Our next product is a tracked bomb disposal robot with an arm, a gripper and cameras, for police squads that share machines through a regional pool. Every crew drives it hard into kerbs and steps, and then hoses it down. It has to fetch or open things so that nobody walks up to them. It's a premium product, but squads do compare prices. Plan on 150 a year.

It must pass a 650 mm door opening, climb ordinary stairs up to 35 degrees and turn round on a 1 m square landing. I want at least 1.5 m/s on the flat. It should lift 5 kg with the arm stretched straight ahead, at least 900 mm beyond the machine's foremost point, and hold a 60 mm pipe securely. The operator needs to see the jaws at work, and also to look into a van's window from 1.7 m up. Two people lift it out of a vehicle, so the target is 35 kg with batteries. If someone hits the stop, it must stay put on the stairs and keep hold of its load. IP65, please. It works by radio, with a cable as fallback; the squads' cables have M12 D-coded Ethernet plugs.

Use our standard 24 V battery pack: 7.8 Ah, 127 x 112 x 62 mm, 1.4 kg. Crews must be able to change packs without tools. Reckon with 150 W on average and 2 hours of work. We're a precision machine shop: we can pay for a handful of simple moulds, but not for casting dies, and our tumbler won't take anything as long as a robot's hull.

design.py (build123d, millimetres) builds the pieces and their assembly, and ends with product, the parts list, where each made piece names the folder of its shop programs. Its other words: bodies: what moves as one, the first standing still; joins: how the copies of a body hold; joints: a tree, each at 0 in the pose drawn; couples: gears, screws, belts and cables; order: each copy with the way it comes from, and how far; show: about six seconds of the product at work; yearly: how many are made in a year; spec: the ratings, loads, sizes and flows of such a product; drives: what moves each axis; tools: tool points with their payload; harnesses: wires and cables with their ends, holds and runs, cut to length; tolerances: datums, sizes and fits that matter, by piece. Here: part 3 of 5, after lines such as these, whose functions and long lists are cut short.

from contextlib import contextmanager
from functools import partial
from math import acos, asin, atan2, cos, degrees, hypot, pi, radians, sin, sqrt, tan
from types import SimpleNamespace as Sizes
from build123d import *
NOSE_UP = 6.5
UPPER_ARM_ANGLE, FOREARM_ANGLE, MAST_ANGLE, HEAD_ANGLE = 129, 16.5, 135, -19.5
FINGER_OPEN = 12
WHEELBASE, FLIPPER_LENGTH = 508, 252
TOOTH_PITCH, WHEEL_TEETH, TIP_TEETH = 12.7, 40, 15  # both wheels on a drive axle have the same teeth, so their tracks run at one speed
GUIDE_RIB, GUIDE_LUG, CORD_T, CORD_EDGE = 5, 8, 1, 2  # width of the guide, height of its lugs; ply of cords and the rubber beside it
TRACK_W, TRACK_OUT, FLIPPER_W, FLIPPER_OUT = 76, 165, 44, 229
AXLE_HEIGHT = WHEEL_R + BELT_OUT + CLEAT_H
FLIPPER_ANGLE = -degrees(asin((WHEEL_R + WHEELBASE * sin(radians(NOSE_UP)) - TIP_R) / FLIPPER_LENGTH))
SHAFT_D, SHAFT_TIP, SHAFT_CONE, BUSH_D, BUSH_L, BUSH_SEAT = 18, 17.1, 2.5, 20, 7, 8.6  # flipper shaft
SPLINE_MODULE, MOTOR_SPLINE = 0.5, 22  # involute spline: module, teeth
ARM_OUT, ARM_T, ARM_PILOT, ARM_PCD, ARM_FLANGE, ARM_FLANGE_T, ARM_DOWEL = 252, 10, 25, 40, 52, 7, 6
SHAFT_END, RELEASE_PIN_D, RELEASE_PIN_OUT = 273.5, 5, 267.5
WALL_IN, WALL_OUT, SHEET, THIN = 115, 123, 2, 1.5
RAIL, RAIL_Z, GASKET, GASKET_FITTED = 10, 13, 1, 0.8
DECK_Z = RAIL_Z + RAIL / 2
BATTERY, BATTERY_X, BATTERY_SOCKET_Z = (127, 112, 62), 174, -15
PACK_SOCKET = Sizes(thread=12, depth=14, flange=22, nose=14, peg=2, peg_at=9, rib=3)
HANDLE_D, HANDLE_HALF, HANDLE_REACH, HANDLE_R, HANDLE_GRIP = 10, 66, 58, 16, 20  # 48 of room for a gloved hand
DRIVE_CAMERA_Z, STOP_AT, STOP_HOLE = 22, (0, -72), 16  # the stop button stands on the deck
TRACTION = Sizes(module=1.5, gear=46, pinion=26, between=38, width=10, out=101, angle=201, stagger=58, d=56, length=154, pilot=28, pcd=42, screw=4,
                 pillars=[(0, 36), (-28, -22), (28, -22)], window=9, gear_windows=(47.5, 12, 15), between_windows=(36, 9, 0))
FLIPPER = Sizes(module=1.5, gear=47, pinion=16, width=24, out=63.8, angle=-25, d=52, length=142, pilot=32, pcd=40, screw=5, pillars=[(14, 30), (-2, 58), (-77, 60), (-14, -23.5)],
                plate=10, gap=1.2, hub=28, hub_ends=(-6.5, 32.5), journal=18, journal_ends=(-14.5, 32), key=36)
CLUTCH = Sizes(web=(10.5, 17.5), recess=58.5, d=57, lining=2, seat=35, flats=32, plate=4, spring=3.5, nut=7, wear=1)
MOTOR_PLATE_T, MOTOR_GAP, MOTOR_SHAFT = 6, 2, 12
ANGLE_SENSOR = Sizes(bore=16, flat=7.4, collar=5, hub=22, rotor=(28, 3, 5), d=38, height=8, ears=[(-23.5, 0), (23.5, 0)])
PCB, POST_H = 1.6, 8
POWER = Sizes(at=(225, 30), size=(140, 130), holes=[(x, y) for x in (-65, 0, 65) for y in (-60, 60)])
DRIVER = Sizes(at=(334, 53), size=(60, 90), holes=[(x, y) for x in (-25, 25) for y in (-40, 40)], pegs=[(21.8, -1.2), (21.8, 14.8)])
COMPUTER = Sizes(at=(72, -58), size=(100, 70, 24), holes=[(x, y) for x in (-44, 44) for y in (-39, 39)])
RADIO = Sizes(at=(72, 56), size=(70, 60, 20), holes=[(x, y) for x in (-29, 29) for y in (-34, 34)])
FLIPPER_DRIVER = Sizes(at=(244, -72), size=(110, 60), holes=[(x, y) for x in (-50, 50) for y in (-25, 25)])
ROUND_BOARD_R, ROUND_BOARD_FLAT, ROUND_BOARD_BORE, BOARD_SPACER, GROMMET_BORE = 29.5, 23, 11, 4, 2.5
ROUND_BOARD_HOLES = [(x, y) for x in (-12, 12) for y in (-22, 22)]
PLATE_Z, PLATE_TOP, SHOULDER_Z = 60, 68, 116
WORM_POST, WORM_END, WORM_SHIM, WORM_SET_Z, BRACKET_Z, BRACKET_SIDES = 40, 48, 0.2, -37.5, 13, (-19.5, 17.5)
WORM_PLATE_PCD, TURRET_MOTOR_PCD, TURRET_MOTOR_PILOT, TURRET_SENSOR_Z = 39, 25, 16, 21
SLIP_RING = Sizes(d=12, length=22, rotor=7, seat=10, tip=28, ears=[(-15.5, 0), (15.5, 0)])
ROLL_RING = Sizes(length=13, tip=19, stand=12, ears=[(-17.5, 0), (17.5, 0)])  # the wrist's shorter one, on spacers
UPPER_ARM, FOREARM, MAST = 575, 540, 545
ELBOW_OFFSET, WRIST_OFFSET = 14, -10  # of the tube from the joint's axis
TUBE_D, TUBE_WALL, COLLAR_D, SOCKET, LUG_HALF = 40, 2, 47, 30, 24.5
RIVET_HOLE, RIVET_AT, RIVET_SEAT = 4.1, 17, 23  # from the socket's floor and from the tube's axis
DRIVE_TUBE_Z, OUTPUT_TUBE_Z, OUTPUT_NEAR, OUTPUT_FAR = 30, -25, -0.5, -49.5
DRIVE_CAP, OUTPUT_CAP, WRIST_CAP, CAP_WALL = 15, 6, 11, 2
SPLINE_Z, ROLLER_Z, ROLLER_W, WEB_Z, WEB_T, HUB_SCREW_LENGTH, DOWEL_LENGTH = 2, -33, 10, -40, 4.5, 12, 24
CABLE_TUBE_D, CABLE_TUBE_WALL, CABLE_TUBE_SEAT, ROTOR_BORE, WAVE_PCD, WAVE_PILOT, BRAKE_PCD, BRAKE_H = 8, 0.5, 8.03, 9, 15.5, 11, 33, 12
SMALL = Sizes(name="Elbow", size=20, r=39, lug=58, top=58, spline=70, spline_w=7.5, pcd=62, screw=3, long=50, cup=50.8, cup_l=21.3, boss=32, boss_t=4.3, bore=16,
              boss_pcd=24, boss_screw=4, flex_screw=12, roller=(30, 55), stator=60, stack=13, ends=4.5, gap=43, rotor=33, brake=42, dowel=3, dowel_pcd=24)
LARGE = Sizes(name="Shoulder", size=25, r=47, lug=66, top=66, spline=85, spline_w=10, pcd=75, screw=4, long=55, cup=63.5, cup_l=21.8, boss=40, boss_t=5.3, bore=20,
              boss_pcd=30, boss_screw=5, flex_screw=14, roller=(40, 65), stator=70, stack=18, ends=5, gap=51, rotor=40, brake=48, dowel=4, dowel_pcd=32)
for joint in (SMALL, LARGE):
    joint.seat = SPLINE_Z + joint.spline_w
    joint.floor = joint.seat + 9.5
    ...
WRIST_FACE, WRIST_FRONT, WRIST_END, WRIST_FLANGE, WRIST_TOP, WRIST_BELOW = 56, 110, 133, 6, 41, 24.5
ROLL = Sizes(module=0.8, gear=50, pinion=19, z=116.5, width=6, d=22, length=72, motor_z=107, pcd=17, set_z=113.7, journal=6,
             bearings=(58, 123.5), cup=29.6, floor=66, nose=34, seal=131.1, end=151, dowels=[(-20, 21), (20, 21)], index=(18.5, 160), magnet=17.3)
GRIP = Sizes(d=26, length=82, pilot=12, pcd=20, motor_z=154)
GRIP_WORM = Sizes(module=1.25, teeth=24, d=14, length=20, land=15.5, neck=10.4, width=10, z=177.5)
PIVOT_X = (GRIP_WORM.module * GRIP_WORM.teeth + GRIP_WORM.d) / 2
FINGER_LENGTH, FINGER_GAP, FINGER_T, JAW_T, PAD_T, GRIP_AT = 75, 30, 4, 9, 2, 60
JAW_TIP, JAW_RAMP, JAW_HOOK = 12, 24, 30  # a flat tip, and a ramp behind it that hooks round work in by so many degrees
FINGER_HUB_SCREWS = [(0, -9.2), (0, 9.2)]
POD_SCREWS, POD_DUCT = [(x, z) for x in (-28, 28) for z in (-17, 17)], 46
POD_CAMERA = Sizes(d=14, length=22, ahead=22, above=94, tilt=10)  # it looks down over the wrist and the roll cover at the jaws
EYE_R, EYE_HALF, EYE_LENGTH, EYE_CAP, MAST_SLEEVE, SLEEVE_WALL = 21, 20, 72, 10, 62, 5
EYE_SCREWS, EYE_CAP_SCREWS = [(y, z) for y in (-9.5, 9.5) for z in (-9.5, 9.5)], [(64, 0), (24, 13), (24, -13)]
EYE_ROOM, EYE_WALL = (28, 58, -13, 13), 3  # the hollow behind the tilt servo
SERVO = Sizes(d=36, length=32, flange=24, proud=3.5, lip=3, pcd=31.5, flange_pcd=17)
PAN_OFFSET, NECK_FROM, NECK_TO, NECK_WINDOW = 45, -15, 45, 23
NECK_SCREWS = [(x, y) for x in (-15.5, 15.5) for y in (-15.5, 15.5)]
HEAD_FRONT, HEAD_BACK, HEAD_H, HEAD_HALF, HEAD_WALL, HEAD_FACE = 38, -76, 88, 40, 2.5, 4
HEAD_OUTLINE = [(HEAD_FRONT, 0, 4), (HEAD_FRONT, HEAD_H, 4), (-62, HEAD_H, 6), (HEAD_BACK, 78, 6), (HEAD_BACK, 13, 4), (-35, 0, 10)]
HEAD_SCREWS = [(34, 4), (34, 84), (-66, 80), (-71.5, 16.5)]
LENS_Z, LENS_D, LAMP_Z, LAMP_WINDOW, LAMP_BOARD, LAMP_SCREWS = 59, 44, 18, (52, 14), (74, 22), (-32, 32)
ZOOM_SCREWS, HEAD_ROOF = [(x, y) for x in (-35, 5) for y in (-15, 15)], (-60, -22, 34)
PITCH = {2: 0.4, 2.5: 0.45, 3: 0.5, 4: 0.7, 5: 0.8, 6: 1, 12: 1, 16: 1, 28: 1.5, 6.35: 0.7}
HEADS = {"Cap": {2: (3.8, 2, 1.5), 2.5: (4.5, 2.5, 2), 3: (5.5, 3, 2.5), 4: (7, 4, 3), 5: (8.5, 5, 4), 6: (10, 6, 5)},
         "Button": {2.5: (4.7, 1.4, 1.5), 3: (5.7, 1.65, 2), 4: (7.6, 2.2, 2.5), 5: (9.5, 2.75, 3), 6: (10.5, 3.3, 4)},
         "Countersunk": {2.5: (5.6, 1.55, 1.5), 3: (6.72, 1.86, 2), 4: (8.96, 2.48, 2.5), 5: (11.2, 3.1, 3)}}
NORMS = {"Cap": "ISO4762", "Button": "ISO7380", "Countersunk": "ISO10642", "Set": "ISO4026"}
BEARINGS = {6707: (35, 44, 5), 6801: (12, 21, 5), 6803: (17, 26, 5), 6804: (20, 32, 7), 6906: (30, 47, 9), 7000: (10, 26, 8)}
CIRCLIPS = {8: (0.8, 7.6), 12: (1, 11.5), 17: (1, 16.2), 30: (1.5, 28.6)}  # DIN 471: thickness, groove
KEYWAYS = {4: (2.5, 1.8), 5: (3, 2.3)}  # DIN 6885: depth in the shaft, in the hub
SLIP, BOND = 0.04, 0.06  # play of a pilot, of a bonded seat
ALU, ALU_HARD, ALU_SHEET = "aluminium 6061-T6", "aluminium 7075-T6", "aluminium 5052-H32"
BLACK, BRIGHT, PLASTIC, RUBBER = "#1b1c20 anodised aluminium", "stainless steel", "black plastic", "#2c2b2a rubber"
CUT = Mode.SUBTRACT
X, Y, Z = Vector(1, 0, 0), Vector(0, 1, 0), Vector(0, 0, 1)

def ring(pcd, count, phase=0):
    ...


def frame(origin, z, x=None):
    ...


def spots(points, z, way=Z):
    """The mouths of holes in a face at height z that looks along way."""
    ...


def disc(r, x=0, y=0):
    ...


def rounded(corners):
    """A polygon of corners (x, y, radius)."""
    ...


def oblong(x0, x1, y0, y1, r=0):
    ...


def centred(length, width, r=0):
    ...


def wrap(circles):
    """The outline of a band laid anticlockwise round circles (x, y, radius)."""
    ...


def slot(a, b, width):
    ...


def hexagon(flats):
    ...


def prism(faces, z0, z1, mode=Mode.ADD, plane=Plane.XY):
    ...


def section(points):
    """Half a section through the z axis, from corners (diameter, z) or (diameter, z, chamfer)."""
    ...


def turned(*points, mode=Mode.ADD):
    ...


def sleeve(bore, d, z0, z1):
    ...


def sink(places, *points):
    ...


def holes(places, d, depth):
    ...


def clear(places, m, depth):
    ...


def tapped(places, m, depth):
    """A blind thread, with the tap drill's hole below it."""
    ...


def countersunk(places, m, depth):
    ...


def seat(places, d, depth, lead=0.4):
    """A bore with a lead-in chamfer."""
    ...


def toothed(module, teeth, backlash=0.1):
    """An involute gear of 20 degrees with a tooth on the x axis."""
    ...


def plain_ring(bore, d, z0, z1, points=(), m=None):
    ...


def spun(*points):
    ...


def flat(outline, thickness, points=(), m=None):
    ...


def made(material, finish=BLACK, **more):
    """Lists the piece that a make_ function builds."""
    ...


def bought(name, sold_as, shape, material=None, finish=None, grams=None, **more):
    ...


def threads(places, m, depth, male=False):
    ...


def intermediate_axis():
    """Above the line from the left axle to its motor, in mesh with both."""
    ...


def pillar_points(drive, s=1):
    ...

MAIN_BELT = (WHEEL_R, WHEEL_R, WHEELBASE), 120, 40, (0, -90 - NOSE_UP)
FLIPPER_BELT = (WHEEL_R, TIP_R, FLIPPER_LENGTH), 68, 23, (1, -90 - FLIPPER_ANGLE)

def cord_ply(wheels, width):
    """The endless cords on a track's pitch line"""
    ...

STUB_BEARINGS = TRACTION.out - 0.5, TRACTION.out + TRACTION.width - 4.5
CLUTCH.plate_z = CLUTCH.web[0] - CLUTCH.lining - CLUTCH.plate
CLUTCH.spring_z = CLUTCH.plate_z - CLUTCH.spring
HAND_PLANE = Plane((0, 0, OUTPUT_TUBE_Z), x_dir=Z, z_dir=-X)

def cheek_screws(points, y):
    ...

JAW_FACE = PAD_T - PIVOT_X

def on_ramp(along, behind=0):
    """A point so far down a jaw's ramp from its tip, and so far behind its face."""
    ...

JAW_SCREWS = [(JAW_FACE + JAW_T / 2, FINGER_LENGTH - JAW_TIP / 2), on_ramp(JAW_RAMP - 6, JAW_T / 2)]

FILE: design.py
@made(ALU_HARD)
def make_finger_plate():
    """About its pivot, shut; y runs to the tip and x outward."""
    with BuildPart() as plate:
        prism(rounded([(-13, -13, 12.5), (13, -13, 12.5), (15, 36, 30), (JAW_FACE + JAW_T + 1, FINGER_LENGTH, 1), (JAW_FACE, FINGER_LENGTH, 1), (*on_ramp(0), 1), (*on_ramp(38), 14),
                       (-13, 6, 12.5)]), 0, FINGER_T)
        holes(spots([(0, 0)], FINGER_T), 11.1, FINGER_T)
        holes(spots(FINGER_HUB_SCREWS + JAW_SCREWS, FINGER_T), 3.2, FINGER_T)
    return plate.part


@made(ALU)
def make_jaw():
    corners = [(JAW_FACE, FINGER_LENGTH), on_ramp(0), on_ramp(JAW_RAMP), on_ramp(JAW_RAMP, JAW_T), (JAW_FACE + JAW_T, FINGER_LENGTH)]
    with BuildPart() as jaw:
        prism(rounded([(*p, 1) for p in corners]), -FINGER_GAP / 2, FINGER_GAP / 2)
        tapped(spots(JAW_SCREWS, FINGER_GAP / 2) + spots(JAW_SCREWS, -FINGER_GAP / 2, -Z), 3, 7)
    return jaw.part


@made("rubber NBR", RUBBER)
def make_jaw_pad():
    return flat(centred(JAW_RAMP - 2, FINGER_GAP, 2), PAD_T)


@made("rubber NBR", RUBBER)
def make_tip_pad():
    return flat(centred(JAW_TIP - 2, FINGER_GAP, 2), PAD_T)


POD_LENS = Pos(-POD_CAMERA.ahead, 0, POD_CAMERA.above - WRIST_TOP - GASKET_FITTED) * Rot(0, -POD_CAMERA.tilt, 0) * frame((0, 0, 0), -X)


def pod_sole():
    return oblong(-33, 54, -22, 22, 4)


@made("ASA", PLASTIC)
def make_camera_pod():
    """Holds the gripper's camera on the wrist; its sole is z = 0."""
    with BuildPart() as pod:
        prism(pod_sole(), 0, 3)
        prism(rounded([(-21, 1, 0), (54, 1, 0), (54, 44, 3), (22, 65, 6), (-16, 65, 3), (-16, 6, 0)]), -11, 11, plane=Plane.XZ)
        holes([POD_LENS], POD_CAMERA.d + 0.1, POD_CAMERA.length)
        prism(rounded([(-3, 0, 0), (50, 0, 0), (50, 43, 2), (21, 62, 3), (-3, 62, 2)]), -5, 5, CUT, Plane.XZ)
        clear(spots(POD_SCREWS, 3), 3, 3)
    return pod.part


@made("rubber EPDM", RUBBER)
def make_pod_gasket():
    return flat(pod_sole() - disc(4.5, POD_DUCT), GASKET, POD_SCREWS, 3)


# ================================================================ head
SLEEVE_RIVETS = [frame((0, s * RIVET_SEAT, MAST_SLEEVE - SOCKET + RIVET_AT), Y * s) for s in (-1, 1)]


@made(ALU)
def make_mast_sleeve():
    with BuildPart() as piece:
        turned((13, 0), (41, 0), (COLLAR_D, 8), (COLLAR_D, MAST_SLEEVE, 1), (TUBE_D + 0.15, MAST_SLEEVE, 0.6), (TUBE_D + 0.15, MAST_SLEEVE - SOCKET), (38, MAST_SLEEVE - SOCKET),
               (38, SLEEVE_WALL), (13, SLEEVE_WALL, 1))
        clear(spots(EYE_SCREWS, SLEEVE_WALL), 4, SLEEVE_WALL)
        holes([p * Pos(0, 0, 1) for p in SLEEVE_RIVETS], 9, 1)
        holes(SLEEVE_RIVETS, RIVET_HOLE, 5)
    return piece.part


def eye_outline(r):
    return wrap([(0, 0, EYE_R), (EYE_LENGTH - r, r - 15, r), (EYE_LENGTH - r, 15 - r, r)])


def servo_seat(z0, z1):
    """A servo goes in from z0 against a lip at z1."""
    seat(spots([(0, 0)], z0, -Z), SERVO.d + 0.1, z1 - z0 - SERVO.lip)
    holes(spots([(0, 0)], z1), SERVO.flange + 0.6, SERVO.lip)
    countersunk(spots(ring(SERVO.pcd, 4, 45), z1), 2.5, SERVO.lip)


@made(ALU)
def make_tilt_eye():
    with BuildPart() as eye:
        prism(eye_outline(2), -EYE_HALF, EYE_HALF)
        servo_seat(-EYE_HALF, EYE_HALF)
        prism(slot((10, 0), (49, 0), 15), -EYE_HALF, 8, CUT)
        prism(oblong(*EYE_ROOM, 7.5), -EYE_HALF, EYE_HALF - EYE_WALL, CUT)
        holes([frame((EYE_LENGTH, 0, 0), X)], 12.5, 23)
        tapped([frame((EYE_LENGTH, y, z), X) for y, z in EYE_SCREWS], 4, 8.5)
        tapped(spots(EYE_CAP_SCREWS, -EYE_HALF, -Z), 2.5, 6)
    return eye.part


@made(ALU)
def make_tilt_cap():
    with BuildPart() as shell:
        prism(eye_outline(5), 0, EYE_CAP)
        fillet(shell.edges().group_by(Axis.Z)[-1], 4)
        prism(disc(SERVO.d / 2 + 0.5) + slot((10, 0), (49, 0), 15), 0, EYE_CAP - CAP_WALL, CUT)
        clear(spots(EYE_CAP_SCREWS, EYE_CAP), 2.5, EYE_CAP)
        holes(spots(EYE_CAP_SCREWS, EYE_CAP), 5.1, 3)
    return shell.part


NECK_SIDE = PAN_OFFSET - EYE_HALF + SERVO.lip - SERVO.proud
NECK_FLANGE = frame((0, NECK_SIDE - 5, 0), -Y)


def neck_outline():
    return oblong(-EYE_R, EYE_R, -EYE_R, NECK_SIDE, 8)


@made(ALU)
def make_neck():
    """About the pan axis; the tilt axis is y."""
    with BuildPart() as neck:
        prism(neck_outline(), NECK_FROM, NECK_TO)
        servo_seat(NECK_FROM, NECK_TO)
        holes([frame((0, -EYE_R, 0), -Y)], NECK_WINDOW, EYE_R + NECK_SIDE - 5)
        holes([NECK_FLANGE], 9, 5)
        clear([NECK_FLANGE * Pos(*p) for p in ring(SERVO.flange_pcd, 4, 45)], 2.5, 5)
        tapped(spots(NECK_SCREWS, NECK_FROM, -Z), 2.5, 6)
    return neck.part


@made(ALU)
def make_neck_cap():
    with BuildPart() as plate:
        prism(neck_outline(), 0, 4)
        clear(spots(NECK_SCREWS, 4), 2.5, 4)
        holes(spots(SLIP_RING.ears, 4), 2.5, 4)
    return plate.part


HEAD_FACE_PLANE = Plane.YZ.offset(HEAD_FRONT)
on_face = lambda y, z, x=0: frame((HEAD_FRONT + x, y, z), X)


@made(ALU)
def make_head_frame():
    front, roof, back = HEAD_FRONT - HEAD_FACE, HEAD_H - HEAD_WALL, HEAD_BACK + HEAD_WALL
    with BuildPart() as head:
        prism(rounded(HEAD_OUTLINE), -HEAD_HALF, HEAD_HALF, plane=Plane.XZ)
        prism(rounded([(front, HEAD_WALL, 10.5), (front, roof, 10.5), (back, roof, 33), (back, 15, 24), (-34.5, HEAD_WALL, 11)]), -HEAD_HALF, HEAD_HALF, CUT, Plane.XZ)
        holes([on_face(0, LENS_Z)], LENS_D + 0.4, SHEET)
        holes([on_face(0, LENS_Z)], LENS_D - 6, HEAD_FACE + 2)
        for grow, depth in ((0.4, SHEET), (-4, HEAD_FACE + 2)):
            prism(Pos(0, LAMP_Z) * centred(LAMP_WINDOW[0] + grow, LAMP_WINDOW[1] + grow, 4), -depth, 0, CUT, HEAD_FACE_PLANE)
        clear([on_face(y, LAMP_Z) for y in LAMP_SCREWS], 2.5, HEAD_FACE)
        clear(spots(ring(SERVO.flange_pcd, 4, 45), HEAD_WALL), 2.5, HEAD_WALL)
        holes(spots([(0, 0)], HEAD_WALL), 9, HEAD_WALL)
        clear(spots(ZOOM_SCREWS, HEAD_H), 3, HEAD_WALL)
        tapped(cheek_screws(HEAD_SCREWS, HEAD_HALF), 3, 7)
    return head.part


@made(ALU_SHEET)
def make_head_cover():
    return flat(rounded(HEAD_OUTLINE), SHEET, HEAD_SCREWS, 3)


@made(ALU_SHEET)
def make_head_roof():
    """A raised cover on the rear of the head, under two of the camera's screws."""
    back, front, half = HEAD_ROOF
    return flat(oblong(back, front, -half, half, 4), SHEET, ZOOM_SCREWS[:2], 3)


@made("acrylic", "clear")
def make_lens_window():
    return flat(disc(LENS_D / 2), SHEET)


@made("acrylic", "clear")
def make_lamp_window():
    return flat(centred(*LAMP_WINDOW, 4), SHEET)


# ================================================================ boards
def board(outline, points, d):
    with BuildPart() as piece:
        prism(outline, 0, PCB)
        holes(spots(points, PCB), d, PCB)
    return piece.part


def round_board(back):
    return board((disc(ROUND_BOARD_R) & oblong(-back, ROUND_BOARD_FLAT, -40, 40)) - disc(ROUND_BOARD_BORE / 2), ROUND_BOARD_HOLES, 2.7)


@made("FR4", "green")
def make_joint_driver():
    return round_board(40)


@made("FR4", "green")
def make_hand_driver():
    return round_board(ROUND_BOARD_FLAT)


@made("FR4", "green")
def make_flipper_driver():
    return board(centred(*FLIPPER_DRIVER.size, 2), FLIPPER_DRIVER.holes, 3.2)


@made("FR4", "green")
def make_traction_driver():
    return board(centred(*DRIVER.size, 2) - [disc(1.5, *peg) for peg in DRIVER.pegs], DRIVER.holes, 3.2)  # pegs of the Mega-Fit header


@made("FR4", "green")
def make_power_board():
    return board(centred(*POWER.size, 2), POWER.holes, 3.2)


@made("FR4", "green")
def make_lamp_board():
    return board(centred(*LAMP_BOARD, 2), [(y, 0) for y in LAMP_SCREWS], 2.7)


# ================================================================ standard parts
def make_screw(kind, m, length):
    d, h, key = HEADS[kind][m] if kind in HEADS else (m, 0, m / 2)
    head = {"Cap": [(m, 0), (d, 0), (d, h, 0.1 * m), (0, h)], "Button": [(m, 0), (d, 0), (d, 0.15 * h), (0.9 * d, 0.42 * h), (0.68 * d, 0.76 * h), (0.42 * d, h), (0, h)],
            "Countersunk": [(m, -h), (d, 0), (0, 0)], "Set": [(m, 0), (0, 0)]}[kind]
    with BuildPart() as piece:
        turned((0, -length), (m, -length, 0.12 * m), *head)
        prism(hexagon(key), head[-1][1] - 0.4 * m, head[-1][1], CUT)
    return piece.part


# The screws that carry the joints' torque are alloy steel of class 12.9; all others are stainless, for the weather.
HIGH_TENSILE = {("Cap", *size) for j in (SMALL, LARGE) for size in ((j.boss_screw, j.flex_screw), (j.boss_screw, HUB_SCREW_LENGTH), (j.screw, j.long))}


def screw(kind, m, length, lock="thread lock"):
    finish = "blackened steel" if (kind, m, length) in HIGH_TENSILE else "blackened stainless steel"
    return bought(f"{kind} screw M{m}x{length} {lock}", f"{NORMS[kind]} M{m}x{length}", partial(make_screw, kind, m, length), finish=finish)


def make_nut(m, flats, height, collar=0):
    with BuildPart() as nut:
        prism(Rot(0, 0, 30) * hexagon(flats) - disc(m / 2), 0, height)
        if collar:
            turned((m, height), (flats - 0.4, height), (flats - 0.4, height + collar, 0.5), (m, height + collar))
    return nut.part


def panel_nut(m, flats):
    return bought(f"Panel nut {m}", f"panel nut {m} x {PITCH[m]}, {flats} across flats", partial(make_nut, m, flats, 2.5), "stainless steel", "blackened steel", {6.35: 0.5, 12: 1.6, 16: 2.2}[m],
                  threads=threads(spots([(0, 0)], 2.5), m, 2.5))


LOCK_NUT = bought("Lock nut M5", "ISO7040 M5", partial(make_nut, 5, 8, 4.7, 1.5))
SMALL_NUT = bought("Nut M2.5", "ISO4032 M2.5", partial(make_nut, 2.5, 5, 2))
WASHER = bought("Washer M6", "ISO7089 M6", partial(plain_ring, 6.4, 12, 0, 1.6))
SEAL_WASHERS = {m: bought(f"Sealing washer M{m}", f"bonded sealing washer M{m}, stainless", partial(plain_ring, m + 0.1, m + 5, 0, 1), "stainless steel", BRIGHT, 0.08 * m) for m in (5, 6)}

THUMB_SCREW = bought("Thumb screw M5", "captive knurled thumb screw M5 x 10, stainless", partial(spun, (0, -10), (5, -10, 0.6), (5, 0), (10, 0), (10, 5), (14, 5, 0.5), (14, 10, 0.8), (0, 10)),
                     "stainless steel", "blackened stainless steel", 10, threads=threads(spots([(0, 0)], 0), 5, 10, True))
PINION_WASHER = bought("End washer M4", "large washer M4, 16 x 1.2", partial(plain_ring, 4.3, 16, 0, 1.2), "steel", "zinc steel", 1.7)
FLOOR_POST = bought("Clinch standoff M3", f"self-clinching standoff M3 x {POST_H}, blind, stainless", partial(spun, (0, 0), (4.2, 0), (4.2, POST_H), (3, POST_H), (3, 4), (0, 4)),
                    "stainless steel", BRIGHT, 0.72, threads=threads(spots([(0, 0)], POST_H), 3, 4))
RIVET = bought("Blind rivet", "blind rivet 4 x 10, dome, aluminium, closed end, grip 5 to 6.5", partial(spun, (0, -9.5), (4.2, -9.5), (5.8, -6.8), (5.4, -5.5), (4, -5.12), (4, 0), (8.4, 0), (8.4, 0.6),
               (5.4, 1.4), (2.4, 1.7), (2.4, 0.5), (0, 0.5)), "aluminium", BLACK, 0.8, set=True)
CABLE_BUSH = bought("Cable bush", "flanged nylon bush 10 x 14 x 5", partial(spun, (10, -4, 0.5), (14 - BOND, -4), (14 - BOND, 0), (16.6, 0), (16.6, 0.8), (10, 0.8, 1.5)), "PA6", "white plastic", 0.4)


def make_release_pin():
    """Its knob stands on z = 0; a sprung ball catches beyond the hub."""
    with BuildPart() as pin:
        turned((0, -ARM_PILOT - 6), (RELEASE_PIN_D, -ARM_PILOT - 6, 0.8), (RELEASE_PIN_D, 0), (8, 0), (8, 2), (5.5, 3), (5.5, 8), (9, 9), (9, 13, 1), (0, 13))
        with Locations((RELEASE_PIN_D / 2 - 0.6, 0, -ARM_PILOT - 0.8)):
            Sphere(1)
    return pin.part


RELEASE_PIN = bought("Release pin", f"ball detent pin {RELEASE_PIN_D} x {ARM_PILOT} with knob, stainless", make_release_pin, "stainless steel", BRIGHT, 8.8)


def dowel(d, length=DOWEL_LENGTH):
    return bought(f"Dowel {d}x{length}", f"ISO2338 {d}x{length}", partial(spun, (0, 0), (d, 0, 0.1 * d), (d, length, 0.1 * d), (0, length)))


def spacer(length):
    return bought(f"Board spacer {length}", f"aluminium spacer 4.5 x 2.7 x {length}", partial(plain_ring, 2.7, 4.5, 0, length), "aluminium", "aluminium", 0.03 * length)


def make_circlip(d):
    thick, root = CIRCLIPS[d]
    with BuildPart() as clip:
        prism(disc(root / 2 + 0.9 + 0.05 * d) - disc(root / 2) - oblong(-d, 0, -0.1 * d, 0.1 * d), 0, thick)
    return clip.part


def circlip(d):
    return bought(f"Circlip {d}", f"shaft circlip DIN 471 {d} x {CIRCLIPS[d][0]}", partial(make_circlip, d), "spring steel", "blackened steel", round(0.0028 * d * d, 2), flexible=True)


def key(width, length):
    reach = (length - width) / 2
    return bought(f"Key {width}x{length}", f"parallel key DIN6885 A {width} x {width} x {length}", lambda: flat(slot((0, -reach), (0, reach), width), width), "steel C45", "steel",
                  round(0.0072 * width * width * length, 1))


def make_o_ring(bore, cord):
    with BuildPart() as piece:
        Torus((bore + cord) / 2, cord / 2)
    return piece.part


def o_ring(bore, cord):
    return bought(f"O ring {bore}x{cord}", f"ORING {bore}x{cord}", partial(make_o_ring, bore, cord), "rubber NBR")


def ball_bearing(number):
    bore, d, width = BEARINGS[number]
    race = bore + 0.32 * (d - bore)
    return [bought(f"Bearing {number} {part} ring", f"BEARING {number}", partial(plain_ring, *sizes, 0, width)) for part, sizes in (("outer", (race + 0.4, d)), ("inner", (bore, race)))]


def rated_bearing(number):
    kind, rating, grams = {6707: ("sealed ball bearing", "1.6 kN static", (9, 6)), 6906: ("sealed ball bearing", "5 kN static", (30, 19)),
                           7000: ("angular contact ball bearing", "25 degrees, 5 kN", (14, 5))}[number]
    bore, d, width = BEARINGS[number]
    sold_as, race = f"{kind} {number}, {bore} x {d} x {width}, {rating}", bore + 0.32 * (d - bore)
    return [bought(f"Bearing {number} {part} ring", sold_as, partial(plain_ring, *sizes, 0, width), "bearing steel", "ground steel", mass)
            for part, sizes, mass in zip(("outer", "inner"), ((race + 0.4, d), (bore, race)), grams)]


def flanged_bush(bore, length):
    """The flange, 1 thick, lies on z = 0; length is what goes into the seat."""
    d, flange = bore + 2, bore + 8
    return bought(f"Flanged bush {bore}", f"flanged composite bush {bore} x {d} x {length + 1}, flange {flange}",
                  partial(spun, (bore + BOND, -length), (d, -length, 0.3), (d, 0), (flange, 0), (flange, 1), (bore + BOND, 1)), "steel backed PTFE", "bronze", round(0.024 * d * (length + 4)))


def roller_bearing(bore, d, width):
    load, grams, pitch, roller = {30: (8.36, 120, 42.1, 3.8), 40: (10.6, 160, 52, 3.8), 50: (20.9, 270, 64.3, 4.9)}[bore]
    sold_as, h, middle, edge, seam = f"crossed roller bearing {bore} x {d} x {width}, split outer ring, {load} kN", 0.707 * roller, width / 2, 0.05 * width, 0.02 * width
    outer = [(pitch + 0.5, 0), (d, 0, edge), (d, middle - seam), (d - 0.8, middle - seam), (d - 0.8, middle + seam), (d, middle + seam), (d, width, edge), (pitch + 0.5, width),
             (pitch + 0.5, middle + h), (pitch + 0.5 + 2 * h, middle), (pitch + 0.5, middle - h)]
    inner = [(bore, 0, edge), (pitch - 0.5, 0), (pitch - 0.5, middle - h), (pitch, middle - h), (pitch + 2 * h, middle), (pitch, middle + h), (pitch - 0.5, middle + h),
             (pitch - 0.5, width), (bore, width, edge)]
    return [bought(f"Crossed roller bearing {bore} {part} ring", sold_as, partial(spun, *corners), "bearing steel", "ground steel", round(share * grams))
            for part, corners, share in (("outer", outer, 0.58), ("inner", inner, 0.42))]


THRUST_WASHERS = [bought(f"Thrust bearing {part}", "thrust ball bearing F8-16M, 8 x 16 x 5, 3.9 kN", partial(plain_ring, *sizes), "bearing steel", "ground steel", grams)
                  for part, sizes, grams in (("housing washer", (8.2, 16, 3.5, 5), 1.5), ("shaft washer with balls", (8, 15.8, 0, 3.5), 2.6))]
ROLL_BUSH = bought("Pinion bush", "wrapped composite bush 6 x 8 x 4", partial(plain_ring, ROLL.journal + SLIP, ROLL.journal + 2, 0, 4), "steel backed PTFE", "bronze", 0.7)
SHIM = bought("Shim ring", f"shim ring 10 x 14 x {WORM_SHIM}, chosen to take up the bearings' play", partial(plain_ring, 10.1, 14, 0, WORM_SHIM), "steel", "bright steel", 0.12)
GRIP_SHIM = bought("Grip shim ring", f"shim ring 8 x 14 x {WORM_SHIM}, chosen to take up the bearings' play", partial(plain_ring, 8.1, 14, 0, WORM_SHIM), "steel", "bright steel", 0.16)
CORDS = {name: bought(f"{name} cords", f"endless ply of aramid cords in uncured rubber, {teeth * TOOTH_PITCH:.0f} x {width - 2 * CORD_EDGE} x {CORD_T}, 300 N a mm of width",
                      partial(cord_ply, wheels, width), "aramid cord fabric", "yellow fabric", round(0.0013 * teeth * TOOTH_PITCH * (width - 2 * CORD_EDGE) * CORD_T), flexible=True)
         for name, (wheels, teeth, *_), width in (("Track", MAIN_BELT, TRACK_W), ("Flipper track", FLIPPER_BELT, FLIPPER_W))}
FINGER_SEAL = bought("Knuckle seal", "rotary shaft seal 25 x 35 x 4, type G, nbr", partial(spun, (33, 0), (35, 0, 0.3), (35, 4), (26, 4), (24.7, 1.2), (25.6, 0.5), (27, 0.5), (28, 2.8), (33, 2.8)),
                     "rubber NBR", "black rubber", 2.6)
SHAFT_SEAL = bought("Shaft seal", "rotary shaft seal 35 x 45 x 5, type A, nbr", partial(spun, (42.5, 0), (45, 0, 0.4), (45, 5), (36, 5), (34.6, 1.6), (36, 0.8), (38, 0.8), (39, 3.5), (42.5, 3.5)),
                    "rubber NBR", "black rubber", 7)
CLUTCH_BUSH = bought("Clutch bush", f"wrapped composite bush {CLUTCH.seat} x {CLUTCH.seat + 2} x 6", partial(plain_ring, CLUTCH.seat + BOND, CLUTCH.seat + 2, -3, 3), "steel backed PTFE", "bronze", 5)
CLUTCH_LINING = bought("Clutch lining", f"organic friction ring {CLUTCH.d} x {CLUTCH.seat} x {CLUTCH.lining} for torque limiters, dry", partial(plain_ring, CLUTCH.seat + 0.2, CLUTCH.d, 0, CLUTCH.lining),
                       "phenolic friction material", "brown plastic", 6)
CLUTCH_SPRING = bought("Clutch disc spring", f"disc spring DIN 2093 A 56, 56 x 28.5 x 3, FREE 4.3, 9.7 kN at {CLUTCH.spring}",
                       partial(spun, (28.5, 0), (30, 0), (56, CLUTCH.spring - 3), (56, CLUTCH.spring), (54.5, CLUTCH.spring), (28.5, 3)), "spring steel", "blackened steel", 43)


def make_slotted_nut():
    with BuildPart() as nut:
        turned((FLIPPER.hub, 0), (42, 0, 0.5), (42, CLUTCH.nut, 0.5), (FLIPPER.hub, CLUTCH.nut))
        prism([Rot(0, 0, 90 * k) * oblong(18.5, 22, -3.25, 3.25) for k in range(4)], 0, CLUTCH.nut, CUT)
    return nut.part


CLUTCH_NUT = bought("Clutch nut thread lock", "slotted round nut DIN 70852 M28 x 1.5", make_slotted_nut, "steel", "blackened steel", 38, threads=threads(spots([(0, 0)], CLUTCH.nut), FLIPPER.hub, CLUTCH.nut))


# ================================================================ motors and reducers
def make_motor_case(d, length, pilot, nose_d, points, m):
    """Gearbox, motor, and encoder or brake, behind the face z = 0."""
    with BuildPart() as case:
        turned((0, -length), (d - 3, -length, 1), (d - 3, -0.8 * length), (d - 1, -0.8 * length), (d - 1, -0.4 * length), (d, -0.4 * length), (d, 0, 0.3), (pilot - SLIP, 0),
               (pilot - SLIP, 2, 0.3), (nose_d + 0.1, 2), (nose_d + 0.1, -8), (0, -8))
        holes(spots(points, 0), m, 2.4 * m)
    return case.part


def make_keyed_output(width):
    shoulder = MOTOR_PLATE_T + MOTOR_GAP
    with BuildPart() as shaft:
        turned((0, -7.9), (15, -7.9), (15, shoulder), (MOTOR_SHAFT, shoulder), (MOTOR_SHAFT, shoulder + width - 0.2, 0.4), (0, shoulder + width - 0.2))
        prism(slot((0, shoulder + 2.5), (0, shoulder + width - 3), 3.98), 4, MOTOR_SHAFT / 2 + 1.5, plane=Plane.YZ)
        holes(spots([(0, 0)], shoulder + width - 0.2), 4, 11)
    return shaft.part


def make_flatted_output(d, length):
    with BuildPart() as shaft:
        turned((0, -7.9), (d, -7.9), (d, length, 0.3), (0, length))
        prism(oblong(-d, d, -d, 0.5 - d / 2), 4, length, CUT)
    return shaft.part


def gear_motor(name, sold_as, grams, case, output, **more):
    *_, points, m = case
    return [bought(f"{name} motor", sold_as, partial(make_motor_case, *case), "steel", "grey steel", grams[0], threads=threads(spots(points, 0), m, 2.4 * m)),
            bought(f"{name} motor shaft", sold_as, output, "steel", "bright steel", grams[1], **more)]


def make_splined_output(length):
    with BuildPart() as shaft:
        turned((0, -7.9), (15, -7.9), (15, 2), (0, 2))
        prism(toothed(SPLINE_MODULE, MOTOR_SPLINE, 0), 2, length)
    return shaft.part


def hull_motor(name, sold_as, grams, drive, output, **more):
    return gear_motor(name, sold_as, grams, (drive.d, drive.length, drive.pilot, 15, ring(drive.pcd, 4, 45), drive.screw), output, **more)


TRACTION.motor = hull_motor("Traction", f"brushless planetary gear motor {TRACTION.d} x {TRACTION.length}, 24 V 250 W 13.8 A, 10 to 1, 390 rpm, 6.2 N m, with Hall sensors, encoder and 10 N m brake", (1520, 30), TRACTION,
                            partial(make_keyed_output, TRACTION.width), threads=threads(spots([(0, 0)], MOTOR_PLATE_T + MOTOR_GAP + TRACTION.width - 0.2), 4, 11))
FLIPPER.motor = hull_motor("Flipper", "planetary gear motor 52 mm, 24 V 120 W, 353 to 1, 15 rpm, 45 N m, 60 at peak, splined shaft, with 70 N m brake, encoder and suppression", (1450, 38),
                           FLIPPER, partial(make_splined_output, 32))
TURRET_MOTOR_L = 105
TURRET_MOTOR = gear_motor("Turret", "planetary gear motor 32 mm, 24 V 70 W, 210 rpm, 2.3 N m, with 2 N m brake, encoder and suppression", (400, 5.5),
                          (32, TURRET_MOTOR_L, TURRET_MOTOR_PILOT, 6, ring(TURRET_MOTOR_PCD, 4), 3), partial(make_flatted_output, 6, 18))
ROLL_MOTOR = gear_motor("Roll", f"planetary gear motor {ROLL.d} x {ROLL.length}, 24 V 8 W, 27 rpm, 1.9 N m, with encoder and suppression", (128, 1.9),
                        (ROLL.d, ROLL.length, 10, 4, ring(ROLL.pcd, 2), 2.5), partial(make_flatted_output, 4, 12))
GRIP_MOTOR = gear_motor("Grip", f"planetary gear motor {GRIP.d} x {GRIP.length}, 24 V 22 W, 120 rpm, 1.3 N m, with encoder and suppression", (205, 3.1),
                        (GRIP.d, GRIP.length, GRIP.pilot, 5, ring(GRIP.pcd, 4, 45), 3), partial(make_flatted_output, 5, 13))


def make_angle_sensor_case():
    """The magnet disc of its hub turns captive inside it."""
    d, low, high = ANGLE_SENSOR.rotor
    with BuildPart() as case:
        prism(slot(*ANGLE_SENSOR.ears, 6), 0, 2)
        sleeve(0, ANGLE_SENSOR.d, 0, ANGLE_SENSOR.height)
        holes(spots([(0, 0)], ANGLE_SENSOR.height), ANGLE_SENSOR.hub + 0.1, ANGLE_SENSOR.height)
        prism(disc(d / 2 + 0.2), low - 0.1, high + 0.1, CUT)
        holes(spots(ANGLE_SENSOR.ears, 2), 2.7, 2)
    return case.part


def make_flatted_hub():
    r = (ANGLE_SENSOR.bore + SLIP) / 2
    with BuildPart() as hub:
        prism(disc(ANGLE_SENSOR.hub / 2) - (disc(r) & oblong(-11, ANGLE_SENSOR.flat + SLIP / 2, -11, 11)), 0.5, ANGLE_SENSOR.height)
        sleeve(ANGLE_SENSOR.hub, *ANGLE_SENSOR.rotor)
    return hub.part


SENSOR_SET_SCREW = frame((0, -SHAFT_D / 2 - 4, ANGLE_SENSOR.height + ANGLE_SENSOR.collar / 2 + 0.3), -Y)


def make_collared_hub():
    bore, foot = SHAFT_D + SLIP, ANGLE_SENSOR.height + 0.3
    with BuildPart() as hub:
        turned((bore, 0.5), (ANGLE_SENSOR.hub, 0.5), (ANGLE_SENSOR.hub, foot), (SHAFT_D + 8, foot), (SHAFT_D + 8, foot + ANGLE_SENSOR.collar), (bore, foot + ANGLE_SENSOR.collar))
        sleeve(ANGLE_SENSOR.hub, *ANGLE_SENSOR.rotor)
        holes([SENSOR_SET_SCREW], 3, 5)
    return hub.part


def angle_sensor(name, bore, hub, material, grams, **more):
    sold_as = f"through-shaft absolute angle sensor, {bore}, endless, 3.3 V ratiometric, with leads"
    return [bought(f"{name} case", sold_as, make_angle_sensor_case, "plastic", PLASTIC, 11), bought(f"{name} hub", sold_as, hub, material, PLASTIC, grams, **more)]


ANGLE_SENSORS = {"turret": angle_sensor("Angle sensor", f"bore {ANGLE_SENSOR.bore} with a flat", make_flatted_hub, "plastic and magnet", 4),
                 "flippers": angle_sensor("Flipper sensor", f"bore {SHAFT_D} with a set screw", make_collared_hub, "aluminium and magnet", 7, threads=threads([SENSOR_SET_SCREW], 3, 4))}
INDEX_SWITCH = bought("Index switch", "Hall switch 3 x 30, 3.3 V, with leads", partial(plain_ring, 0, 3, 0, 30), "stainless steel", BRIGHT, 1.2)
INDEX_MAGNET = bought("Index magnet", "neodymium magnet 2 x 4", partial(plain_ring, 0, 2, 0, 4), "neodymium", "nickel", 0.1)


def make_servo_case():
    with BuildPart() as case:
        turned((12.2, -SERVO.length), (SERVO.d, -SERVO.length, 0.5), (SERVO.d, 0, 0.3), (SERVO.flange + 0.2, 0), (SERVO.flange + 0.2, -4), (12.2, -4))
        holes(spots(ring(SERVO.pcd, 4, 45), 0), 2.5, 6)
    return case.part


def make_servo_output():
    bore = SLIP_RING.seat
    with BuildPart() as output:
        turned((bore, -SERVO.length, 0.5), (12, -SERVO.length), (12, -3.9), (SERVO.flange, -3.9), (SERVO.flange, SERVO.proud, 0.3), (bore, SERVO.proud, 0.5))
        holes(spots(ring(SERVO.flange_pcd, 4, 45), SERVO.proud), 2.5, 6.5)
    return output.part


SERVO.sold_as = "sealed hollow-shaft servo actuator 36 mm, strain wave 100 to 1, 24 V 10 W, 2.4 N m, CAN driver and absolute encoder"
HEAD_SERVO = [bought("Head servo case", SERVO.sold_as, make_servo_case, "aluminium", "grey steel", 100, threads=threads(spots(ring(SERVO.pcd, 4, 45), 0), 2.5, 6)),
              bought("Head servo output", SERVO.sold_as, make_servo_output, "steel", "bright steel", 30, threads=threads(spots(ring(SERVO.flange_pcd, 4, 45), SERVO.proud), 2.5, 6.5))]


def make_flexspline(j):
    d, low = j.cup - 0.3, j.cup_z
    with BuildPart() as cup:
        turned((j.bore, low), (j.boss, low), (j.boss, low + 0.4), (d - 5, low + 0.4), (d - 0.6, low + 2.6), (d - 0.6, SPLINE_Z - 0.6), (d, SPLINE_Z), (d, j.seat), (d - 1.8, j.seat),
               (d - 1.8, low + 2.9), (d - 5.6, low + 1), (j.boss, low + 1), (j.boss, low + j.boss_t), (j.bore, low + j.boss_t))
        clear(spots(ring(j.boss_pcd, 8, 22.5), low + j.boss_t), j.boss_screw, j.boss_t)
        holes(spots(ring(j.dowel_pcd, 4), low + j.boss_t), j.dowel + 0.02, j.boss_t)
    return cup.part


def make_wave_generator(j):
    d, face, top = j.cup - 2.4, j.seat - 2.5, j.seat - 0.3
    with BuildPart() as plug:
        turned((WAVE_PILOT, face - 3), (24, face - 3), (24, SPLINE_Z), (d, SPLINE_Z), (d, top), (d - 4, top), (d - 4, top - 2), (d - 10, top - 2), (d - 10, top), (24, top), (24, face), (WAVE_PILOT, face))
        clear(spots(ring(WAVE_PCD, 4), face), 2.5, 3)
    return plug.part


def make_stator(j):
    with BuildPart() as stator:
        sleeve(j.gap, j.stator, 0, j.stack)
        coil = oblong(j.gap / 2 + 1, j.stator / 2 - 2.5, -j.gap / 14, j.gap / 14, 1.5)
        prism([Rot(0, 0, 20 * k) * coil for k in range(18)], -j.ends, j.stack + j.ends)
    return stator.part


def make_brake_body(j):
    with BuildPart() as brake:
        turned((20.4, -BRAKE_H), (j.brake, -BRAKE_H), (j.brake, -10.5), (j.brake - 6, -10.5), (j.brake - 6, -9), (j.brake, -9), (j.brake, 0, 0.4), (20.4, 0))
        holes(spots(ring(BRAKE_PCD, 3), 0), 2.5, 6)
    return brake.part


def joint_units(j, rated, torque, holding, grams):
    spline, flex, wave, stator, rotor, brake = grams
    reducer = f"strain wave reducer, high-torque cup component set {j.size}, 160 to 1, {rated} N m average load, hollow wave generator, boss reamed for four dowels"
    motor = f"frameless torque motor {j.stator} x {j.stack}, bore {j.rotor}, {torque} N m, 24 V winding, with Hall sensors"
    spring_brake = f"thin spring-applied brake {holding} N m, 24 V, bore 14"
    j.circular_spline = bought(f"{j.name} circular spline", reducer, partial(plain_ring, j.cup + 0.1, j.spline, SPLINE_Z, j.seat, ring(j.pcd, 12, 15), j.screw), "cast iron", "grey steel", spline)
    j.flexspline = bought(f"{j.name} flexspline", reducer, partial(make_flexspline, j), "alloy steel", "bright steel", flex)
    j.wave_generator = bought(f"{j.name} wave generator", reducer, partial(make_wave_generator, j), "bearing steel", "bright steel", wave)
    j.motor = [bought(f"{j.name} motor stator", motor, partial(make_stator, j), "laminated silicon steel and copper", "copper", stator),
               bought(f"{j.name} motor rotor", motor, partial(plain_ring, j.rotor, j.gap - 1.2, 0, j.stack), "steel ring with neodymium magnets", "nickel", rotor)]
    j.brakes = [bought(f"{j.name} brake", spring_brake, partial(make_brake_body, j), "steel", "blackened steel", brake, threads=threads(spots(ring(BRAKE_PCD, 3), 0), 2.5, 6)),
                bought(f"{j.name} brake hub", spring_brake, partial(plain_ring, 14, 20, 0, 8), "steel", "bright steel", 9)]


joint_units(SMALL, 64, 0.6, 0.6, (105, 45, 75, 168, 70, 75))
joint_units(LARGE, 140, 1.25, 1.2, (185, 80, 126, 270, 112, 105))
OUTPUT_MAGNET = bought("Output encoder ring", "absolute magnetic encoder ring 8 x 14 x 3, two poles", partial(plain_ring, 8.05, 14, 0, 3), "neodymium", "nickel", 2.3)


def make_slip_ring_body(unit):
    with BuildPart() as body:
        prism(wrap([(*unit.ears[1], 2.4), (0, 0, 7.5), (*unit.ears[0], 2.4), (0, 0, 7.5)]), -2, 0)
        sleeve(0, SLIP_RING.d, 0, unit.length)
        holes(spots([(0, 0)], unit.length), SLIP_RING.rotor + 0.1, unit.length - 6)
        holes(spots(unit.ears, 0), 2.7, 2)
    return body.part


def slip_ring(name, unit, circuits, grams):
    sold_as = f"capsule slip ring {SLIP_RING.d} x {unit.length}, {circuits}"
    return [bought(f"{name} body", sold_as, partial(make_slip_ring_body, unit), "plastic", PLASTIC, grams[0]),
            bought(f"{name} rotor", sold_as, partial(plain_ring, 0, SLIP_RING.rotor, 6.1, unit.tip), "plastic and gold", "brass", grams[1])]


SLIP_RING.pieces = slip_ring("Slip ring", SLIP_RING, "2 circuits of 4 A and 10 of 2 A", (7, 3))
ROLL_RING.pieces = slip_ring("Roll slip ring", ROLL_RING, "6 circuits of 2 A", (4, 2))
SOFT_COUPLING = bought("Slip ring coupling", "silicone sponge sleeve 7 x 10 x 5", partial(plain_ring, SLIP_RING.rotor - 0.2, SLIP_RING.seat + 0.4, -5, 0), "silicone foam", "grey rubber", 0.1)


# ================================================================ electrics
def make_battery():
    with BuildPart() as pack:
        prism(centred(*BATTERY[:2], 4), 0, BATTERY[2])
        chamfer(pack.edges().group_by(Axis.Z)[0], 1.5)
        seat(spots([(0, BATTERY_SOCKET_Z)], 0, -Z), PACK_SOCKET.nose + 2, 9, 1)  # the contacts float in it, so the cradle bears the pack
        prism(Pos(0, BATTERY_SOCKET_Z + PACK_SOCKET.nose / 2) * centred(PACK_SOCKET.rib + 2, 6), 0, 9, CUT)
    return pack.part


def make_battery_socket():
    """A peg under its flange clocks it in the side plate, and a rib on its nose leads the pack's contacts."""
    m, nose = PACK_SOCKET.thread, PACK_SOCKET.nose
    with BuildPart() as socket:
        turned((0, -PACK_SOCKET.depth), (m, -PACK_SOCKET.depth, 0.6), (m, 0), (PACK_SOCKET.flange, 0), (PACK_SOCKET.flange, 1.2), (nose, 1.2), (nose, 10, 1), (0, 10))
        prism(disc(PACK_SOCKET.peg / 2, 0, PACK_SOCKET.peg_at), -3, 0)
        prism(Pos(0, nose / 2) * centred(PACK_SOCKET.rib, 4, 1), 0, 9)
    return socket.part


def make_unit_case(unit):
    """A finned case on a base plate."""
    length, width, height = unit.size
    with BuildPart() as case:
        prism(centred(length, width + 16, 3), 0, 2)
        prism(centred(length, width, 3), 0, height)
        prism([oblong(-length, length, y - 1.5, y + 1.5) for y in range(-24, 25, 6)], height - 3, height, CUT)
        clear(spots(unit.holes, 2), 3, 2)
    return case.part


def panel_part(name, sold_as, m, head, depth, finish, grams):
    """A head on z = 0 with a threaded body below it."""
    return bought(name, sold_as, partial(spun, (0, -depth), (m - 2, -depth), (m - 2, -9), (m, -9), (m, 0), *head), "metal and plastic", finish, grams, threads=threads(spots([(0, 0)], 0), m, 9, True))


def make_small_camera():
    with BuildPart() as camera:
        prism(centred(22, 22, 2), -12, 0)
        turned((0, 0), (12, 0), (12, 9), (9, 9), (6, 7.5), (0, 8))
    return camera.part


def make_tie_mount():
    with BuildPart() as mount:
        prism(centred(9.5, 9.5, 1), 0, 0.7)
        prism(centred(6, 3, 0.5), 0.7, 3)
        prism(oblong(-1.6, 1.6, -2, 2), 0.7, 2.1, CUT)
    return mount.part


def make_grommet():
    """In a round board's bore, it holds the wires on the joint's axis, clear of the cable tube's rim, and keeps their twist from the crimps"""
    neck, lip, d = ROUND_BOARD_BORE + 0.1, 0.8, ROUND_BOARD_BORE + 1.6
    return spun((GROMMET_BORE, -lip, 0.6), (d, -lip, 0.4), (d, 0), (neck, 0), (neck, PCB), (d, PCB), (d, PCB + lip, 0.4), (GROMMET_BORE, PCB + lip, 0.6))


def make_zoom_camera():
    with BuildPart() as camera:
        prism(oblong(-40, 22, -25, 25, 2), LENS_Z - 25, HEAD_H - HEAD_WALL)
        prism(disc(18.5, 0, LENS_Z), 22, HEAD_FRONT - HEAD_FACE - 1, plane=Plane.YZ)
        sink([on_face(0, LENS_Z, -HEAD_FACE - 1)], (33, 0), (26, -3), (0, -1.5))
        holes(spots(ZOOM_SCREWS, HEAD_H - HEAD_WALL), 3, 7)
    return camera.part


def make_antenna():
    """On the nut of its socket, folded back on its gooseneck."""
    height, reach, length = 74, 38, 158
    with BuildPart() as antenna:
        turned((0, 0), (13, 0), (13, 22, 1.5), (0, 22))
        with BuildLine(Plane.XZ) as neck:
            FilletPolyline((0, 20), (0, height), (-reach - 2, height), radius=30)
        with BuildSketch(Plane.XY.offset(20)):
            Circle(4.8)
        sweep()
        with Locations(*[neck.wire() ^ (k / 15) for k in range(1, 15)]):  # ribs
            Cylinder(5.5, 2.5)
        with Locations(frame((-reach, 0, height), -X)):
            add(Solid.revolve(section([(0, 0), (14, 0), (27, 16), (27, length, 3), (0, length)]), 360, Axis.Z))
        holes(spots([(0, 0)], 0, -Z), 6.35, 11)
    return antenna.part


def make_whip(length):
    """A swivel base along z; the whip stands along x and leans outward."""
    with BuildPart() as whip:
        turned((6.35, 0), (10, 0), (10, 21, 2), (0, 21), (0, 11), (6.35, 11))
        with Locations(Pos(0, 0, 16) * Rot(0, 80, 0)):
            add(Solid.revolve(section([(0, 0), (7, 0), (6, 30), (2.6, 40), (2.6, length - 28), (4.6, length - 25), (4.6, length, 1), (0, length)]), 360, Axis.Z))
    return whip.part


SMA_NUT = threads(spots([(0, 0)], 0, -Z), 6.35, 11)
BATTERY_PACK = bought("Battery", "lithium-ion battery pack 24 V 7.8 Ah, 25 A, 127 x 112 x 62, floating 4-pole contacts, with protection board and thermistor", make_battery, "cells in a plastic case", PLASTIC, 1400)
BATTERY_SOCKET = bought("Battery socket", "sealed, keyed battery socket M12 x 1 with locating peg, 2 poles of 25 A and 2 for the thermistor, with leads", make_battery_socket, "metal and plastic", PLASTIC, 14,
                        threads=threads(spots([(0, 0)], 0), PACK_SOCKET.thread, PACK_SOCKET.depth, True))
PORT_DEPTH = 24
STOP_BUTTON = panel_part("Emergency stop button", "latching emergency stop button 16 mm, 40 mm head, 1 NC, 24 V 3 A, IP65", STOP_HOLE,
                         [(24, 0), (24, 8), (16, 8), (16, 14), (40, 16), (40, 25, 4), (0, 25)], PORT_DEPTH, "red plastic", 36)
PORT_PARTS = {
    "power": panel_part("Main switch", "latching push switch 16 mm, 24 V 5 A, IP67", 16, [(19, 0), (19, 2, 1), (12, 2), (12, 3.5, 0.5), (0, 3.5)], PORT_DEPTH, "blackened steel", 16),
    "tether": panel_part("Tether socket", "M12 panel socket, 4 poles, D-coded Ethernet, IP67, with cap", 12, [(17, 0), (17, 3), (15, 3), (15, 14, 1), (0, 14)], PORT_DEPTH, "nickel", 20),
    "vent": panel_part("Membrane vent", "membrane vent plug M12 x 1, IP67", 12, [(17, 0), (17, 6, 1.5), (0, 6)], 10, PLASTIC, 2)}
SMA_SOCKET = bought("SMA socket", "sealed SMA bulkhead socket, angled, with RG178 pigtail", partial(spun, (0, -9), (10, -9), (10, 0), (6.35, 0), (6.35, 15, 0.3), (0, 15)), "stainless steel", "brass", 4,
                    threads=threads(spots([(0, 0)], 15), 6.35, 15, True))
ANTENNA = bought("Gooseneck antenna", "2.4 GHz antenna on a gooseneck, SMA", make_antenna, "plastic and steel", PLASTIC, 95, threads=SMA_NUT)
WHIPS = {s: bought(f"{name} whip antenna", f"{band} MHz whip antenna, SMA swivel", partial(make_whip, length), "sheathed wire", "dark grey plastic", 16, threads=SMA_NUT)
         for s, name, band, length in ((1, "Short", 433, 185), (-1, "Long", 315, 245))}
COMPUTER.piece = bought("Computer", "fanless embedded computer 12 V 10 W with CAN, two Ethernet ports, three terminated balanced video inputs and inertial sensor", partial(make_unit_case, COMPUTER), "aluminium", "aluminium", 210)
RADIO.piece = bought("Radio", "four-port data and video radio 12 V 8 W", partial(make_unit_case, RADIO), "aluminium", "aluminium", 110)
SMALL_CAMERA = bought("Drive camera", "sealed camera 22 mm, M12 barrel, balanced analogue video, 12 V 1 W", make_small_camera, "aluminium and glass", PLASTIC, 18, threads=threads(spots([(0, 0)], 9), 12, 9, True))
BULLET_CAMERA = bought("Gripper camera", f"sealed bullet camera {POD_CAMERA.d} x {POD_CAMERA.length}, balanced analogue video, 24 V 1 W",
                       partial(spun, (0, -POD_CAMERA.length), (POD_CAMERA.d, -POD_CAMERA.length), (POD_CAMERA.d, 0, 0.5), (11, 0), (7, -1.5), (0, -0.8)), "aluminium and glass", PLASTIC, 9)
GRIP_SLEEVE = bought("Handle grip", f"soft rubber grip {HANDLE_D} x {HANDLE_GRIP} x {2 * (HANDLE_HALF - HANDLE_R)}",
                     partial(plain_ring, HANDLE_D + BOND, HANDLE_GRIP, HANDLE_R - HANDLE_HALF, HANDLE_HALF - HANDLE_R), "rubber EPDM", RUBBER, 27)
ZOOM_CAMERA = bought("Zoom camera", "zoom block camera 10x, balanced analogue video, VISCA serial control, 24 V 3 W", make_zoom_camera, "metal and glass", PLASTIC, 170, threads=threads(spots(ZOOM_SCREWS, HEAD_H - HEAD_WALL), 3, 7))
GROMMET = bought("Cable grommet", f"slit rubber grommet {GROMMET_BORE} x {ROUND_BOARD_BORE} for a {PCB} panel", make_grommet, "silicone", "grey rubber", 0.4)
TIE_MOUNT = bought("Cable tie mount", "adhesive cable tie mount 9.5 x 9.5", make_tie_mount, "PA6", "white plastic", 0.2)
HOLE_PLUG = bought("Hole plug", f"hole plug {NECK_WINDOW} mm", partial(spun, (0, 0), (NECK_WINDOW - 2, 0), (NECK_WINDOW - 2, -2.7), (NECK_WINDOW - BOND, -2.7, 0.4), (NECK_WINDOW - BOND, 0), (25.5, 0), (25.5, 1.2, 0.6), (0, 1.2)),
                   "PA6", PLASTIC, 1)


# ================================================================ places of the links
HULL = Pos(0, 0, AXLE_HEIGHT) * Rot(0, -NOSE_UP, 0)
DECK, TURRET = HULL * Pos(0, 0, DECK_Z + GASKET_FITTED), HULL * Pos(WHEELBASE, 0, 0)
SHOULDER = TURRET * frame((0, DRIVE_TUBE_Z, SHOULDER_Z), -Y)
SHOULDER_TURN, ELBOW_TURN, WRIST_TURN, TILT_TURN = UPPER_ARM_ANGLE - NOSE_UP, UPPER_ARM_ANGLE + 180 - FOREARM_ANGLE, FOREARM_ANGLE + 180 - MAST_ANGLE, HEAD_ANGLE + 180 - MAST_ANGLE
UPPER_LINK = SHOULDER * Rot(0, 0, SHOULDER_TURN)
ELBOW = UPPER_LINK * frame((UPPER_ARM, -ELBOW_OFFSET, OUTPUT_TUBE_Z + DRIVE_TUBE_Z), -Z, -X)
FORE_LINK = ELBOW * Rot(0, 0, ELBOW_TURN)
WRIST = FORE_LINK * frame((FOREARM, WRIST_OFFSET, OUTPUT_TUBE_Z - DRIVE_TUBE_Z), Z, -X)
MAST_LINK = WRIST * Rot(0, 0, WRIST_TURN)
HAND = MAST_LINK * HAND_PLANE.location
TILT = MAST_LINK * frame((MAST, 0, OUTPUT_TUBE_Z), -Z, -X)
NECK = TILT * Rot(0, 0, TILT_TURN) * frame((0, 0, PAN_OFFSET), Y)
HEAD = NECK * Pos(0, 0, NECK_TO - SERVO.lip + SERVO.proud)
FINGERS = {name: HAND * Rot(0, 0, turn) * frame((PIVOT_X, 0, GRIP_WORM.z), -Y) * Rot(0, 0, -FINGER_OPEN) for name, turn in (("left finger", 0), ("right finger", 180))}
SIDES = {-1: "right", 1: "left"}
FLIPPER_TURN = FLIPPER_ANGLE - NOSE_UP


def side(s, x=0, z=0, out=0, turn=0):
    """On the right (-1) or left (1) of the hull, z pointing outward, x turned up by turn."""
    return HULL * frame((x, s * out, z), Y * s, (cos(radians(turn)), 0, sin(radians(turn))))


def up(place, z):
    return place * Pos(0, 0, z)


def flipped(place, z=0):
    return place * frame((0, 0, z), -Z)


def heading(place, way=Z):
    return (place * Pos(way)).position - place.position


def meshed(gear, teeth, turn, pinion, pinion_teeth):
    """The angle at which a pinion's teeth lie in the gaps of a gear that stands at turn; gear and pinion are their axes."""
    angle = degrees(atan2(pinion[1] - gear[1], pinion[0] - gear[0]))
    return angle + 180 + 180 / pinion_teeth - (turn - angle) * teeth / pinion_teeth


# The wheels stand with their gaps on the tracks' teeth.
AXLE, AXLE_TURN = (WHEELBASE, 0), -90 - NOSE_UP + 180 / WHEEL_TEETH

# ================================================================ fitting: each call places copies and adds their step to the order
PLACES, BODIES, JOINS, ORDER, NAMED = {}, {"hull": []}, [], [], {}
BENCHES = [ORDER]


def copy_of(piece, body, place):
    PLACES.setdefault(piece, []).append(place)
    name = f"{piece}-{len(PLACES[piece])}"
    BODIES.setdefault(body, []).append(name)
    return name


def step(names, place, way, travel):
    """A pair for travel: it is first lowered by the second length, then pushed home by the first."""
    moves = {"path": [heading(place, way) * travel[0], heading(HULL) * travel[1]]} if isinstance(travel, tuple) else {"from": heading(place, way), "travel": travel}
    BENCHES[-1].append({"put": names, **moves})


def put(piece, body, place, way=Z, travel=120, **joins):
    name = copy_of(piece, body, place)
    step([name], place, way, travel)
    JOINS.extend([name, other, how] for how, other in joins.items())
    return name


def put_all(piece, body, base, places, travel=60, **joins):
    """Copies that come along their own z, one step for each direction."""
    steps = {}
    for place in places:
        steps.setdefault(tuple(round(v, 4) for v in heading(place)), []).append(base * place)
    for alike in steps.values():
        names = [copy_of(piece, body, place) for place in alike]
        step(names, alike[0], Z, travel)
        JOINS.extend([name, other, how] for name in names for how, other in joins.items())
    return names[-1]


def screws(kind, m, length, body, base, places, reach=3):
    return put_all(screw(kind, m, length), body, base, places, length + reach)


def put_unit(pieces, bodies, place, way=Z, travel=120, turn=0):
    """The fixed and the moving part of a bought unit."""
    names = [copy_of(pieces[0], bodies[0], place), copy_of(pieces[1], bodies[1], place * Rot(0, 0, turn))]
    step(names, place, way, travel)
    return names


def seat_bearing(rings, housing, shaft, pressed):
    """One ring is pressed; the other slides into place and is set in retaining compound. A pressed journal is drawn at the nominal size and made to k5"""
    JOINS.extend([race, other, "press" if other == pressed else "glue"] for race, other in zip(rings, (housing, shaft)))


def stretch_on(piece, body, place):
    name = copy_of(piece, body, place)
    BENCHES[-1].append({"put": [name], "in_place": "wound"})
    return name


def lay_track(piece, width, body, place):
    """A track and the cords that it is moulded round."""
    cords, name = stretch_on(CORDS[piece], body, place), stretch_on(piece, body, place)
    JOINS.append([name, cords, "overmould"])
    return name


@contextmanager
def bench(name, place, way=Z, travel=200):
    """What is put inside is built aside, then fitted as one."""
    BENCHES.append([])
    yield
    ORDER.append({"group": name, "steps": BENCHES.pop()})
    step([f"@{name}"], place, way, travel)


def put_on_stub(piece, bodies, place, stub, axis, outs):
    """A wheel lies on the press's anvil to take a bearing in each face, and then slides onto its stub axle."""
    with bench(f"{bodies[0]} with bearings", axis, -Z):
        wheel = put(piece, bodies[0], place)
        for out, way in zip(outs, (-Z, Z)):
            seat_bearing(put_unit(ball_bearing(6801), bodies, up(axis, out), way), wheel, stub, pressed=wheel)
    return wheel


def put_keys(width, length, z, body, shaft_place, d, shaft):
    put_all(key(width, length), body, shaft_place, [Rot(0, 0, turn) * frame((d / 2 - KEYWAYS[width][0], 0, z), X) for turn in (0, 180)], 12, press=shaft)


def put_circlip(d, body, place, shaft):
    put(circlip(d), body, place, travel=15, snap=shaft)


def put_slip_ring(name, bodies, place, way, coupling, unit=SLIP_RING, length=6):
    """Its body is screwed fast; the soft coupling takes the rotor along and lets it float."""
    NAMED[name] = put_unit(unit.pieces, bodies, place, way, 40)
    JOINS.append([NAMED[name][1], coupling, "press"])
    screws("Cap", 2.5, length, bodies[0], place, spots(unit.ears, min(0, 2 * way.Z), way))


def put_angle_sensor(body, place, length):
    NAMED[f"{body} sensor"] = put_unit(ANGLE_SENSORS[body], ("hull", body), place, travel=160)
    screws("Cap", 2.5, length, "hull", place, spots(ANGLE_SENSOR.ears, 2))


# ---------------------------------------------------------------- hull
PILLAR_FOOT = TRACTION.out - MOTOR_GAP
FLIPPER_FACE = FLIPPER.out + FLIPPER.hub_ends[0] - FLIPPER.gap - FLIPPER.plate


def on_pillars(drive, s, out):
    return [side(s, x, z, out) for x, z in pillar_points(drive, s)]

def fit_intermediate_gear():
    name, axis = "intermediate gear", intermediate_axis()
    place, turn = side(1, *axis), meshed(AXLE, TRACTION.gear, AXLE_TURN, axis, TRACTION.between)
    with bench(name, place, -Z):
        stub = put("Intermediate axle", "hull", place)
        put_on_stub("Intermediate gear", (name, "hull"), side(1, *axis, TRACTION.out, turn), stub, place, STUB_BEARINGS)
        put_circlip(12, "hull", flipped(place, STUB_BEARINGS[0]), stub)
    screws("Countersunk", 5, 16, "hull", place, spots([(0, 0)], WALL_OUT))
    return axis, TRACTION.between, turn
